Our laboratories warm liquid samples in a closed vessel in a water bath, then draw off the gas above the liquid for a chromatograph.
We need a graduated glass headspace vial with a screw cap, filled, closed and sampled by hand.

1. Volume: 30,000 a year.
2. It holds 100 mL of liquid with at least 30 mL of gas space above it.
3. The liquid volume is read from outside, up to 100 mL, in steps of 5 mL or less. Each mark is true within 2 mL.
4. Closed at 20 °C on 100 mL of water or ethanol, then warmed to 80 °C, it neither leaks nor breaks.
5. Gas is drawn through the closed cap with syringe needles of 0.5 to 0.8 mm. One sample is drawn from three times without losing the seal.
6. Whatever the needle pierces comes away with the cap and can be replaced by hand.
7. The mouth takes a funnel stem of 18 mm diameter.
8. It goes into bath racks with 55 mm round holes. There is 125 mm between the rack floor and the bath lid.
9. It closes fully by hand at no more than 1.5 N m.
10. Empty, with its closure, it weighs at most 90 g, because samples are weighed in it on a 200 g balance.
11. Empty and closed, it stands by itself on a 10 degree slope.
12. All of it withstands detergent, 70% ethanol and autoclaving at 121 °C. It is autoclaved open.
13. The maker is a laboratory glass works that starts from drawn tube. It has no moulding machines, for glass or for plastic, so any moulded piece is bought in.

## Design

**What the warm bath does to a closed vial**

The pressure comes first, because nobody has given me one. Ethanol is the worse liquid. Closed at 20 °C over 100 mL, with about 42 mL of gas, the air starts at 0.96 bar. By 80 °C the ethanol has swollen by about 7 mL and the gas has 35 mL left. The air is then at 0.96 × 353/293 × 42/35 = 1.39 bar, and the vapour adds 1.08. That is 2.47 bar absolute, or about 1.5 bar gauge. I rate the vial at 1.6 bar. Gas space is therefore a strength matter as well as a sampling one, and nobody may fill above the top mark.

**Tube, height and floor**

The works starts from tube, so the body is a length of tube with a shoulder and neck formed in the flame. A 40 mm tube with the same wall would need about 115 mm of straight bore to hold 130 mL. With floor, shoulder and neck it passes 140 mm and hits the bath lid. A 48 mm tube with a 1.8 mm wall does it in 108 mm to the rim, but ethanol at 80 °C would then leave only 27 mL of gas. I make the straight part 5 mm longer. The vial is 113 mm to the rim, holds 142 mL to the brim and leaves 35 mL over hot ethanol.

At 1.6 bar the wall sees 0.16 × 22.2/1.8 = 2.0 MPa, which is little. A 2.5 mm wall would add 18 g in the straight part alone and take the set from 82 g to about 100 g, over the limit. I keep 1.8 mm.

The floor governs. A round bottom would carry pressure best, but it doesn't stand. A flat floor 3 mm thick, clamped at a sharp corner, sees 0.75 × 0.16 × 22.2²/3² = 6.6 MPa at its edge, above the 6 MPa I allow in borosilicate glass. I blend floor into wall with a 6 mm inside radius, which thickens the corner and shortens the span. If the blend were fully stiff the same sum would give 3.5 MPa. My estimate is 5.2 MPa, to be proved by pressure tests. Outside, the base is dished by 0.5 mm, so the vial stands on a ring whose outer edge is 42 mm across. That leaves 2.5 mm in the middle, where a clamped floor sees 0.45 × 0.16 × 22.2²/2.5² = 5.7 MPa on its outer face. The blend lowers this and the yielding wall raises it, so the floor must be worked out as drawn, and thickened if it passes 6 MPa.

**The neck**

The 18 mm stem sets the neck. The neck wall is 2.5 mm, thicker than the body, and the thread ridge stands 1.25 mm proud of it. A 25 mm thread would leave a 17.5 mm bore, which is too small. A GL 28 thread leaves 20.5 mm. It is a round, single-start, right-hand thread of 3 mm pitch, and round forms suit tooling in hot glass. I give it two turns, starting 2 mm below the rim. The rim is fire-polished to 0.5 mm radii, which leaves a flat sealing ring from 21.5 to 24.5 mm diameter.

**One disc that seals and is pierced**

The needle has to pass something that closes behind it. A foil or a plain PTFE sheet stays open after the first draw. Rubber moulded permanently into the cap would close, but then every worn seal costs a cap. I choose a loose silicone disc of 45 Shore A, 2 mm thick, clamped between the rim and the cap's ceiling. The same disc is the only seal; the thread seals nothing.

The squeeze is 0.3 mm, or 15%, reached in the last 36 degrees of turn. With a modulus of about 1.8 MPa, the contact pressure is at least 1.8 × 0.15 = 0.27 MPa, against 0.16 MPa of gas. Confined between two faces the rubber is stiffer, and I estimate a clamp force of 113 N. The gas lifts with 0.16 × π/4 × 21.5² = 58 N.

Closing torque follows from that 113 N. With friction of 0.2 on the thread and 0.25 on a wet rim it comes to about 0.7 N m. A dry, tacky disc at 0.5 takes about 1.1 N m, so this needs measuring. A squeeze of 0.45 mm would seal harder, but the dry disc would then take 1.6 N m, over the limit. The thread's lead angle is 2 degrees, far below the friction angle, and the cap stays where it is set.

**Keeping the disc in the cap**

The disc is 26.6 mm across and sits in a plain 26.5 mm seat above the cap's thread. The 0.1 mm of interference gives about 2 N of edge force and nearly 1 N of grip (I allow 2 N for sliding a tight one), while the disc weighs 0.013 N. That interference is smaller than the scatter of the pieces, so some discs will lie loose. The cap's thread crests, at 26.3 mm, then hold them in, unless disc and crests lie at opposite limits. A 15 degree ramp leads the disc into the seat. A 1 mm wide groove round the ceiling keeps the moulded corner radius off the disc's edge, and the ceiling stays flat out to 24.5 mm, as far as the rim's own flat. To renew the disc, the user pushes it out with a rod through the needle hole.

**The cap**

At 30,000 a year a bought injection moulding is right. Phenolic would be stiffer when hot, but the ramp below the seat is up to 0.6 mm wider than the thread's crests, and the core's head has to pull through them. Polypropylene gives by 0.3 mm a side; a brittle thermoset is a risk there. The core unscrews from the thread and the gate is in the top.

The top is 4 mm thick. At 2.8 mm I estimate a local 10 MPa where it meets the seat, and hot polypropylene yields at about 12. The groove leaves 3 mm of the thicker top there, so the bending is still about 10 × (2.8/3)² = 8.7 MPa. Creep in the hot bath isn't in that sum; the top over the groove must be made thicker, by an amount to be worked out. The skirt is about 2 mm behind the thread, so a top twice as thick may sink in the mould, and the ceiling's flatness is to be checked. The outside has half a degree of draft, with 72 fine ribs for grip and a plain band of 33.2 mm round the mouth. The needle hole is 2 mm, countersunk to 3 mm: it guides a 0.8 mm needle to the middle and still backs the rubber. The skirt ends more than 3 mm clear of the shoulder, so nothing lands before the disc is squeezed. Rising torque is the only stop.

**The scale**

Cut lines would notch a wall under pressure. I print an amber stain and fire it in, in a second pass through the lehr. It is drawn as lines 0.05 mm deep to show the stain; no glass is removed. There are 25 lines, 4 mL apart, with every fifth one long. The last, at 100 mL, runs right round the vial: it is the filling limit, and shows from every side. In this bore 4 mL is 2.6 mm of height, which is easy to read. The 100 mL line lies 68 mm above the bench, on the straight wall. The lowest line falls inside the floor blend and holds 4.08 mL, an error I accept. There are no numerals, so the user counts long lines in twenties.

**Making and putting together**

The vial is formed on the glass lathe, annealed, printed to the level of weighed water, fired and checked by weighing water again. The discs are die-cut from cured 2 mm sheet. A disc is pressed into each cap, and the closure is then screwed onto the washed vial, lightly for shipping. Samples of each lot are leak tested. Each box carries a sheet with three rules: fill no higher than the ring, close the cap a tenth of a turn past first touch, and wear a face shield over a hot vial.

**Check against the brief**

1. 30,000 a year: one cap mould and one cutting die are enough. The glass lathe has to turn out 120 vials a day over 250 days, or one every 4 minutes of an eight-hour shift, which is to be tested.
2. Gas space: met, 42 mL above 100 mL when filled at 20 °C. Ethanol at 80 °C swells by 7 mL and leaves 42 − 7 = 35 mL, and still 32 mL in a tube bored 0.4 mm small.
3. Scale: steps met at 4 mL. Accuracy is 0.1 mL at worst as drawn. A tube bore 0.4 mm off size costs 1.8 mL at the top line, so it is to be tested on each tube lot. The 0.2 mL left is 0.13 mm of height, too little for the scatter of floor and print, so each print must be set with its 60 mL line at the level of weighed water, which leaves the bore about 1 mL of error at the ends of the scale.
4. Warming to 80 °C: to be tested. There are two weak spots, both to be put right on paper first. The floor's middle isn't yet shown to stay under 6 MPa. In the cap I estimate a local 8.7 MPa where its top meets the seat, and hot polypropylene yields at about 12. There is no relief valve. Overfilled, the glass could burst, and a valve in the cap would sit behind the disc, out of the gas's reach. That is why the filling limit is printed as a ring, and why the sheet asks for a face shield over a hot vial.
5. Needles: the 2 mm hole takes them. Three draws on one seal are to be tested.
6. Disc: replaceable by hand, met. Coming away with the cap: missed at the worst fit. At drawn sizes the disc stays, but with disc and crests at opposite limits it can drop out of an open cap. The disc must be cut wider, by an amount to be worked out from both pieces' limits and tried for bowing in the seat.
7. Funnel stem: met, 20.5 mm bore.
8. Rack and lid: met, 48 mm across and 118.7 mm high closed.
9. Closing torque: to be tested, 0.7 N m estimated with a wet rim and 1.6 × 0.3/0.45 = 1.1 N m with a dry, tacky disc. No stop sets the squeeze, so it rests on the user ending a tenth of a turn past first touch. The 0.27 MPa on the rim against 0.16 MPa of gas is to be leak tested hot.
10. Mass: met as drawn, 82 g against 90 g. Each 0.1 mm of extra wall adds about 3 g, so the tube's upper wall limit must be fixed once floor and cap are settled.
11. Slope: met for tipping. The centre of mass is below half height, so it tips no sooner than 19 degrees. To stay without sliding it needs friction of 0.18, to be tested on a wet surface.
12. Cleaning: glass, polypropylene and silicone suit all three; repeated autoclaving is to be tested.
13. Maker: met. The vial starts from drawn tube, and the cap, the one moulded piece, is bought in.

One question stays open with the laboratories: unfaced silicone takes up some solvent vapour, so trace work wants a fresh disc each time. The laboratories have yet to say whether that suits them or the disc must be faced with PTFE.

The model below doesn't have the wider disc or the thicker cap top yet; both must be in before series making, and so must a thicker floor if the sum calls for it. No vial is released without its sheet.

design.py (build123d, millimetres) builds the pieces and their assembly, and ends with product, the parts list, where each made piece names the folder of its shop programs. Its other words: bodies: what moves as one, the first standing still; joints: a tree, each at 0 in the pose drawn; after: joints that move first; holds_by: the pair that keeps a setting, or hand, or load; order: each copy with the way it comes from, and how far; show: about six seconds of the product at work; comes_out: pulls right out; yearly: how many are made in a year; spec: the ratings, loads, sizes and flows of such a product; lead: screwed in along its way.

FILE: design.py
"""Graduated glass headspace bottle with its screw cap and septum, drawn closed."""
from math import pi, radians, tan

from build123d import *


# Bottle, from borosilicate tube 48 x 1.8
BODY_D = 48
HEIGHT = 113
WALL = 1.8
FLOOR = 3  # thickness at the foot
FLOOR_R = 6  # blends floor and wall, where pressure bends the glass most
FOOT_D = 38  # the ring that it stands on
DISH = 0.5  # rise of the base inside that ring
DISH_D = 20
DISH_R = 30
HEEL_R = 3
SHOULDER_Z = 86.5  # leaves over 30 mL of gas when 100 mL of ethanol has swollen at 80 C
SHOULDER_ANGLE = 45
SHOULDER_R = 12
NECK_D = 25.5
NECK_R = 2
BORE = 20.5
RIM_R = 0.5

# Thread: GL 28 x 3 (DIN 168), round, right hand, one start.
# The cap's thread has 0.3 of play; it is drawn plain at the neck's size
THREAD_D = 28
CAP_CREST_D = 26.3  # inside the cap's thread
PITCH = 3
TURNS = 2
THREAD_WIDTH = 2.3
CREST_R = 0.75
THREAD_ROOT = 0.2  # into the wall
THREAD_START = 2  # below the rim
THREAD_ANGLE = 70  # where its ends lie, round the neck

# Graduation: amber stain, screen printed and fired into the unbroken wall. No glass is cut away;
# the lines are drawn engraved as deep as the stain goes
FULL_ML = 100
LONG_ML = 20
STEP_ML = 4
SCALE_ANGLE = -101  # middle of the lines, round the body
LONG_ARC = 48
SHORT_ARC = 23
LIMIT_ARC = 360  # the top line runs right round, as the filling limit
TICK_WIDTH = 0.35
STAIN_DEPTH = 0.05

# Septum, silicone of 45 Shore A: the only seal. It is drawn at its free size, into rim and seat
SEPTUM_D = 26.6
SEPTUM_T = 2
SQUEEZE = 0.3  # between the rim and the cap's top

# Cap
CAP_H = 18.2
SKIRT_D = 32.5
EDGE_R = 1.2
BAND_D = 33.2
BAND_H = 2.5
BAND_R = 0.2
DRAFT = 0.5
RIBS = 72
RIB_D = 1.3
RIB_H = 0.15
HOLE_D = 2  # for the sampling needle
LEAD_IN = 0.5  # at the needle hole and the mouth
CAP_TOP = 4  # bends under the gas when hot
MOUTH_D = 28.8
SEAT_D = 26.5  # grips the septum's edge lightly; the thread's narrower crests keep it in the cap
RELIEF = 1  # width of a groove round the ceiling, which keeps the rounded corner off the septum
RELIEF_R = 0.4
RAMP_ANGLE = 15  # leads the septum into its seat
RAMP_H = 0.8

CEILING = CAP_H - CAP_TOP
SEAT_Z = CEILING - SEPTUM_T
RAMP_Z = SEAT_Z - RAMP_H
RAMP_D = SEAT_D + 2 * RAMP_H * tan(radians(RAMP_ANGLE))
RUN_OUT_Z = RAMP_Z - (THREAD_D - RAMP_D) / 2
SEPTUM_Z = HEIGHT - SQUEEZE
CAP_Z = SEPTUM_Z + SEPTUM_T - CEILING
THREAD_TOP = HEIGHT - THREAD_START
THREAD_FOOT = THREAD_TOP - TURNS * PITCH - THREAD_WIDTH
MOUTH_H = THREAD_FOOT - CAP_Z
NECK_THREAD = {"male": True, "d": THREAD_D, "pitch": PITCH, "from": [0, 0, THREAD_FOOT], "to": [0, 0, THREAD_TOP]}
CAP_THREAD = {"male": False, "d": THREAD_D, "pitch": PITCH, "from": [0, 0, MOUTH_H], "to": [0, 0, RUN_OUT_Z]}

LEAN = tan(radians(DRAFT))
SLOPE = tan(radians(SHOULDER_ANGLE))
INNER_R = BODY_D / 2 - WALL
INNER_SHOULDER_Z = SHOULDER_Z - WALL * tan(radians(90 - SHOULDER_ANGLE) / 2)

# Half sections: (r, z), or (r, z, radius) at a rounded corner
BODY = [(0, DISH), (DISH_D / 2, DISH, DISH_R), (FOOT_D / 2, 0, HEEL_R), (BODY_D / 2, 0, HEEL_R),
        (BODY_D / 2, SHOULDER_Z, SHOULDER_R), (NECK_D / 2, SHOULDER_Z + (BODY_D - NECK_D) / 2 * SLOPE, NECK_R)]
RIM = [(NECK_D / 2, HEIGHT, RIM_R), (0, HEIGHT)]
ROOM = [(0, FLOOR), (INNER_R, FLOOR, FLOOR_R), (INNER_R, INNER_SHOULDER_Z, SHOULDER_R - WALL),
        (BORE / 2, INNER_SHOULDER_Z + (INNER_R - BORE / 2) * SLOPE, NECK_R + WALL),
        (BORE / 2, HEIGHT, RIM_R), (NECK_D / 2, HEIGHT), (NECK_D / 2, HEIGHT + WALL), (0, HEIGHT + WALL)]
CAP_OUTSIDE = [(0, 0), (BAND_D / 2, 0), (BAND_D / 2 - BAND_H * LEAN, BAND_H, BAND_R), (SKIRT_D / 2, BAND_H),
               (SKIRT_D / 2 - (CAP_H - BAND_H) * LEAN, CAP_H, EDGE_R), (0, CAP_H)]
CAP_INSIDE = [(0, 0), (MOUTH_D / 2 + LEAD_IN, 0), (MOUTH_D / 2, LEAD_IN),
              (MOUTH_D / 2 - MOUTH_H * LEAN, MOUTH_H - LEAD_IN), (THREAD_D / 2, MOUTH_H), (THREAD_D / 2, RUN_OUT_Z),
              (RAMP_D / 2, RAMP_Z), (SEAT_D / 2, SEAT_Z), (SEAT_D / 2, CEILING + RELIEF, RELIEF_R),
              (SEAT_D / 2 - RELIEF, CEILING), (0, CEILING)]


def revolved(half_section):
    with BuildPart() as solid:
        with BuildSketch(Plane.XZ) as sketch:
            Polygon(*[corner[:2] for corner in half_section], align=None)
            for r, z, radius in [corner for corner in half_section if len(corner) == 3]:
                fillet(sketch.vertices().sort_by_distance((r, z, 0))[0], radius)
        revolve(axis=Axis.Z)
    return solid.part


def scale_lines():
    """Height and arc of each line, worked out from the inside shape."""
    level = HEIGHT / 2
    held = revolved(ROOM).split(Plane.XY.offset(level), Keep.BOTTOM).volume
    return [(level + (1000 * ml - held) / (pi * INNER_R**2),
             LIMIT_ARC if ml == FULL_ML else SHORT_ARC if ml % LONG_ML else LONG_ARC)
            for ml in range(STEP_ML, FULL_ML + 1, STEP_ML)]


def neck_thread():
    """A ridge with 60 degree flanks and a round crest, rooted in the neck's wall and rounded off at both ends."""
    root, tip = NECK_D / 2 - THREAD_ROOT, THREAD_D / 2 + CREST_R
    half = (tip - root) * tan(radians(30))
    with BuildPart() as ridge:
        with BuildSketch(Plane.XZ) as section:
            Polygon((root, -half), (tip, 0), (root, half), align=None)
            fillet(section.vertices().sort_by(Axis.X)[-1], CREST_R)
        with BuildLine() as helix:
            Helix(PITCH, TURNS * PITCH, root)
        sweep(path=helix.line, is_frenet=True)
        for end, way in zip(ridge.faces().filter_by(GeomType.PLANE).sort_by(Axis.Z), (-1, 1)):
            revolve(end, Axis(end.edges().sort_by(SortBy.LENGTH)[-1].center(), (0, 0, way)), 90)
    return Location((0, 0, THREAD_FOOT + THREAD_WIDTH / 2), THREAD_ANGLE) * ridge.part


def make_bottle():
    with BuildPart() as bottle:
        add(revolved(BODY + RIM))
        add(neck_thread())
        add(revolved(ROOM), mode=Mode.SUBTRACT)
        for z, arc in scale_lines():
            with BuildSketch(Plane.XZ.rotated((0, 0, SCALE_ANGLE - arc / 2))), Locations((BODY_D / 2, z)):
                Rectangle(2 * STAIN_DEPTH, TICK_WIDTH)
            revolve(axis=Axis.Z, revolution_arc=arc, mode=Mode.SUBTRACT)
    return bottle.part


def make_cap():
    rib_length = CAP_H - EDGE_R - BAND_H
    with BuildPart() as cap:
        add(revolved(CAP_OUTSIDE))
        with Locations((0, 0, BAND_H + rib_length / 2)), PolarLocations(SKIRT_D / 2 + RIB_H - RIB_D / 2, RIBS):
            Cone(RIB_D / 2, RIB_D / 2 - rib_length * LEAN, rib_length)
        add(revolved(CAP_INSIDE), mode=Mode.SUBTRACT)
        with Locations((0, 0, CAP_H)):
            CounterSinkHole(HOLE_D / 2, HOLE_D / 2 + LEAD_IN, counter_sink_angle=90)
    return cap.part


def make_septum():
    with BuildPart() as septum:
        with BuildSketch():
            Circle(SEPTUM_D / 2)
        extrude(amount=SEPTUM_T)
    return septum.part


if __name__ == "__main__":
    assembly = Compound(children=[
        Location((0, 0, 0)) * make_bottle(),  # Bottle-1
        Location((0, 0, CAP_Z)) * make_cap(),  # Cap-1
        Location((0, 0, SEPTUM_Z)) * make_septum(),  # Septum-1
    ])

# Degrees from tight: the septum leaves the rim, the threads part, the cap is held clear of the neck
UNSEALED = round(360 * SQUEEZE / PITCH)
UNSCREWED = round(360 * (THREAD_TOP - THREAD_FOOT) / PITCH)
CLEAR = 8 * 360
BAR = 1.6  # 100 mL closed at 20 C and warmed to 80 C: ethanol gives 1.46, water 0.74
SEPTUM_OUT = CEILING + SEPTUM_T
FIRST_CREST = CEILING - MOUTH_H  # the septum's travel from its seat to the start of the thread
SEAT_FORCE = 2  # newtons, to slide the septum in its seat
CAP_GRIP = [SKIRT_D / 2, 0, CAP_Z + CAP_H / 2]
BODY_GRIP = [BODY_D / 2, 0, HEIGHT / 2]
PORT = [0, 0, SEPTUM_Z + SEPTUM_T]
SEAL = [["Cap-1", "Bottle-1"], ["Septum-1", "Bottle-1"]]

product = {
    "name": "Graduated headspace bottle with screw cap",
    "yearly": 30000,
    "pieces": {
        "Bottle": {"folder": "bottle", "material": "borosilicate glass 3.3", "finish": "clear", "threads": [NECK_THREAD]},
        "Cap": {"folder": "cap", "material": "PP", "finish": "black plastic", "threads": [CAP_THREAD]},
        "Septum": {"folder": "septum", "material": "silicone", "finish": "#dcdcd6 plastic"},  # milky rubber
    },
    "bodies": {"bottle": ["Bottle-1"], "cap": ["Cap-1"], "septum": ["Septum-1"]},
    "joints": [
        {"name": "cap", "type": "screw", "on": "bottle", "moves": "cap", "at": [0, 0, HEIGHT], "axis": [0, 0, 1],
         "pitch": PITCH, "range": [0, CLEAR], "comes_out": True, "holds_by": ["Septum-1", "Bottle-1"]},
        {"name": "septum", "type": "slide", "on": "cap", "moves": "septum", "at": [0, 0, SEPTUM_Z], "axis": [0, 0, -1],
         "range": [0, SEPTUM_OUT], "comes_out": True, "after": {"cap": CLEAR}, "holds_by": ["Septum-1", "Cap-1"]},
    ],
    "order": [
        {"put": ["Bottle-1"]},
        {"group": "closure", "steps": [{"put": ["Cap-1"]}, {"put": ["Septum-1"], "from": [0, 0, -1], "travel": SEPTUM_OUT}]},
        {"put": ["@closure"], "from": [0, 0, 1], "travel": CAP_H, "lead": PITCH, "at": [0, 0, HEIGHT]},
    ],
    "show": [
        {"move": {"cap": CLEAR}, "seconds": 2},
        {"move": {"septum": SEPTUM_OUT}, "seconds": 1},
        {"move": {"septum": 0}, "seconds": 1},
        {"move": {"cap": 0}, "seconds": 2},
    ],
    "spec": {
        "size": [BODY_D, BODY_D, CAP_Z + CAP_H],
        "grams": 82,
        "mates": [],
        "wetted": ["Bottle-1", "Septum-1"],
        "meets": ["water", "ethanol", "autoclave"],
        "range_c": [4, 121],  # closed to 80; autoclaved with the cap off
        "bar": BAR,
        "loads": [{"in": "Bottle-1", "bar": BAR}, {"joint": "cap", "newton_metres": 1.5}],
        "flows": [{"of": "air", "bar": BAR, "in": [0, 0, THREAD_FOOT], "out": [THREAD_D / 2, 0, CAP_Z + LEAD_IN],
                   "open": {"cap": CLEAR}, "shut": {"cap": 0}}],
        "acts": [
            # A fingertip works round the disc's edge, which rubs over the thread's crests and then in its seat
            {"act": "seat septum", "joint": "septum", "from": SEPTUM_OUT, "to": 0, "grip": "Septum-1",
             "at": [0, 0, SEPTUM_Z], "hold": "Cap-1", "by": [["Septum-1", "Cap-1"]], "source": "worked",
             "curve": [[SEPTUM_OUT, 0], [FIRST_CREST, 0], [FIRST_CREST - SEPTUM_T, 2.5], [CEILING - RAMP_Z, 2.5],
                       [SEPTUM_T, SEAT_FORCE], [0, SEAT_FORCE]]},
            {"act": "screw cap close", "joint": "cap", "from": UNSCREWED, "to": 0, "grip": "Cap-1", "at": CAP_GRIP,
             "hold": "Bottle-1", "by": SEAL, "source": "worked",
             "curve": [[UNSCREWED, 10], [UNSEALED, 10], [UNSEALED / 2, 320], [0, 730]]},
            # Lifted with 100 mL of sample in it; empty it weighs 0.81 N
            {"act": "lift", "mate": "bench", "grip": "Bottle-1", "at": BODY_GRIP, "by": ["weight"], "source": "worked",
             "from": 0, "to": 100, "curve": [[0, 0], [1, 1.79], [100, 1.79]]},
            {"act": "pierce septum", "mate": "syringe needle 0.64", "grip": "Septum-1", "at": PORT, "hold": "Bottle-1",
             "by": ["rubber slit by the point", "rubber on the shaft"], "source": "estimated",
             "from": 0, "to": 20, "curve": [[0, 0], [3, 4], [4, 1.5], [20, 1.5]]},
            {"act": "withdraw needle", "mate": "syringe needle 0.64", "grip": "Septum-1", "at": PORT, "hold": "Bottle-1",
             "by": ["rubber on the shaft"], "source": "estimated",
             "from": 20, "to": 0, "curve": [[20, 1.5], [2, 1.5], [0, 0]]},
            {"act": "screw cap open", "joint": "cap", "from": 0, "to": UNSCREWED, "grip": "Cap-1", "at": CAP_GRIP,
             "hold": "Bottle-1", "by": SEAL, "source": "worked",
             "curve": [[0, 400], [UNSEALED / 2, 170], [UNSEALED, 10], [UNSCREWED, 10]]},
            # A rod through the needle hole bows the disc, which eases it over the crests; the travel is that of its edge.
            {"act": "push out septum with a rod", "joint": "septum", "from": 0, "to": SEPTUM_OUT, "grip": "Septum-1",
             "at": PORT, "hold": "Cap-1", "by": [["Septum-1", "Cap-1"]], "source": "worked",
             "curve": [[0, 0], [0.1, SEAT_FORCE], [SEPTUM_T, 1], [FIRST_CREST - SEPTUM_T, 1], [FIRST_CREST, 0],
                       [SEPTUM_OUT, 0]]},
        ],
    },
}
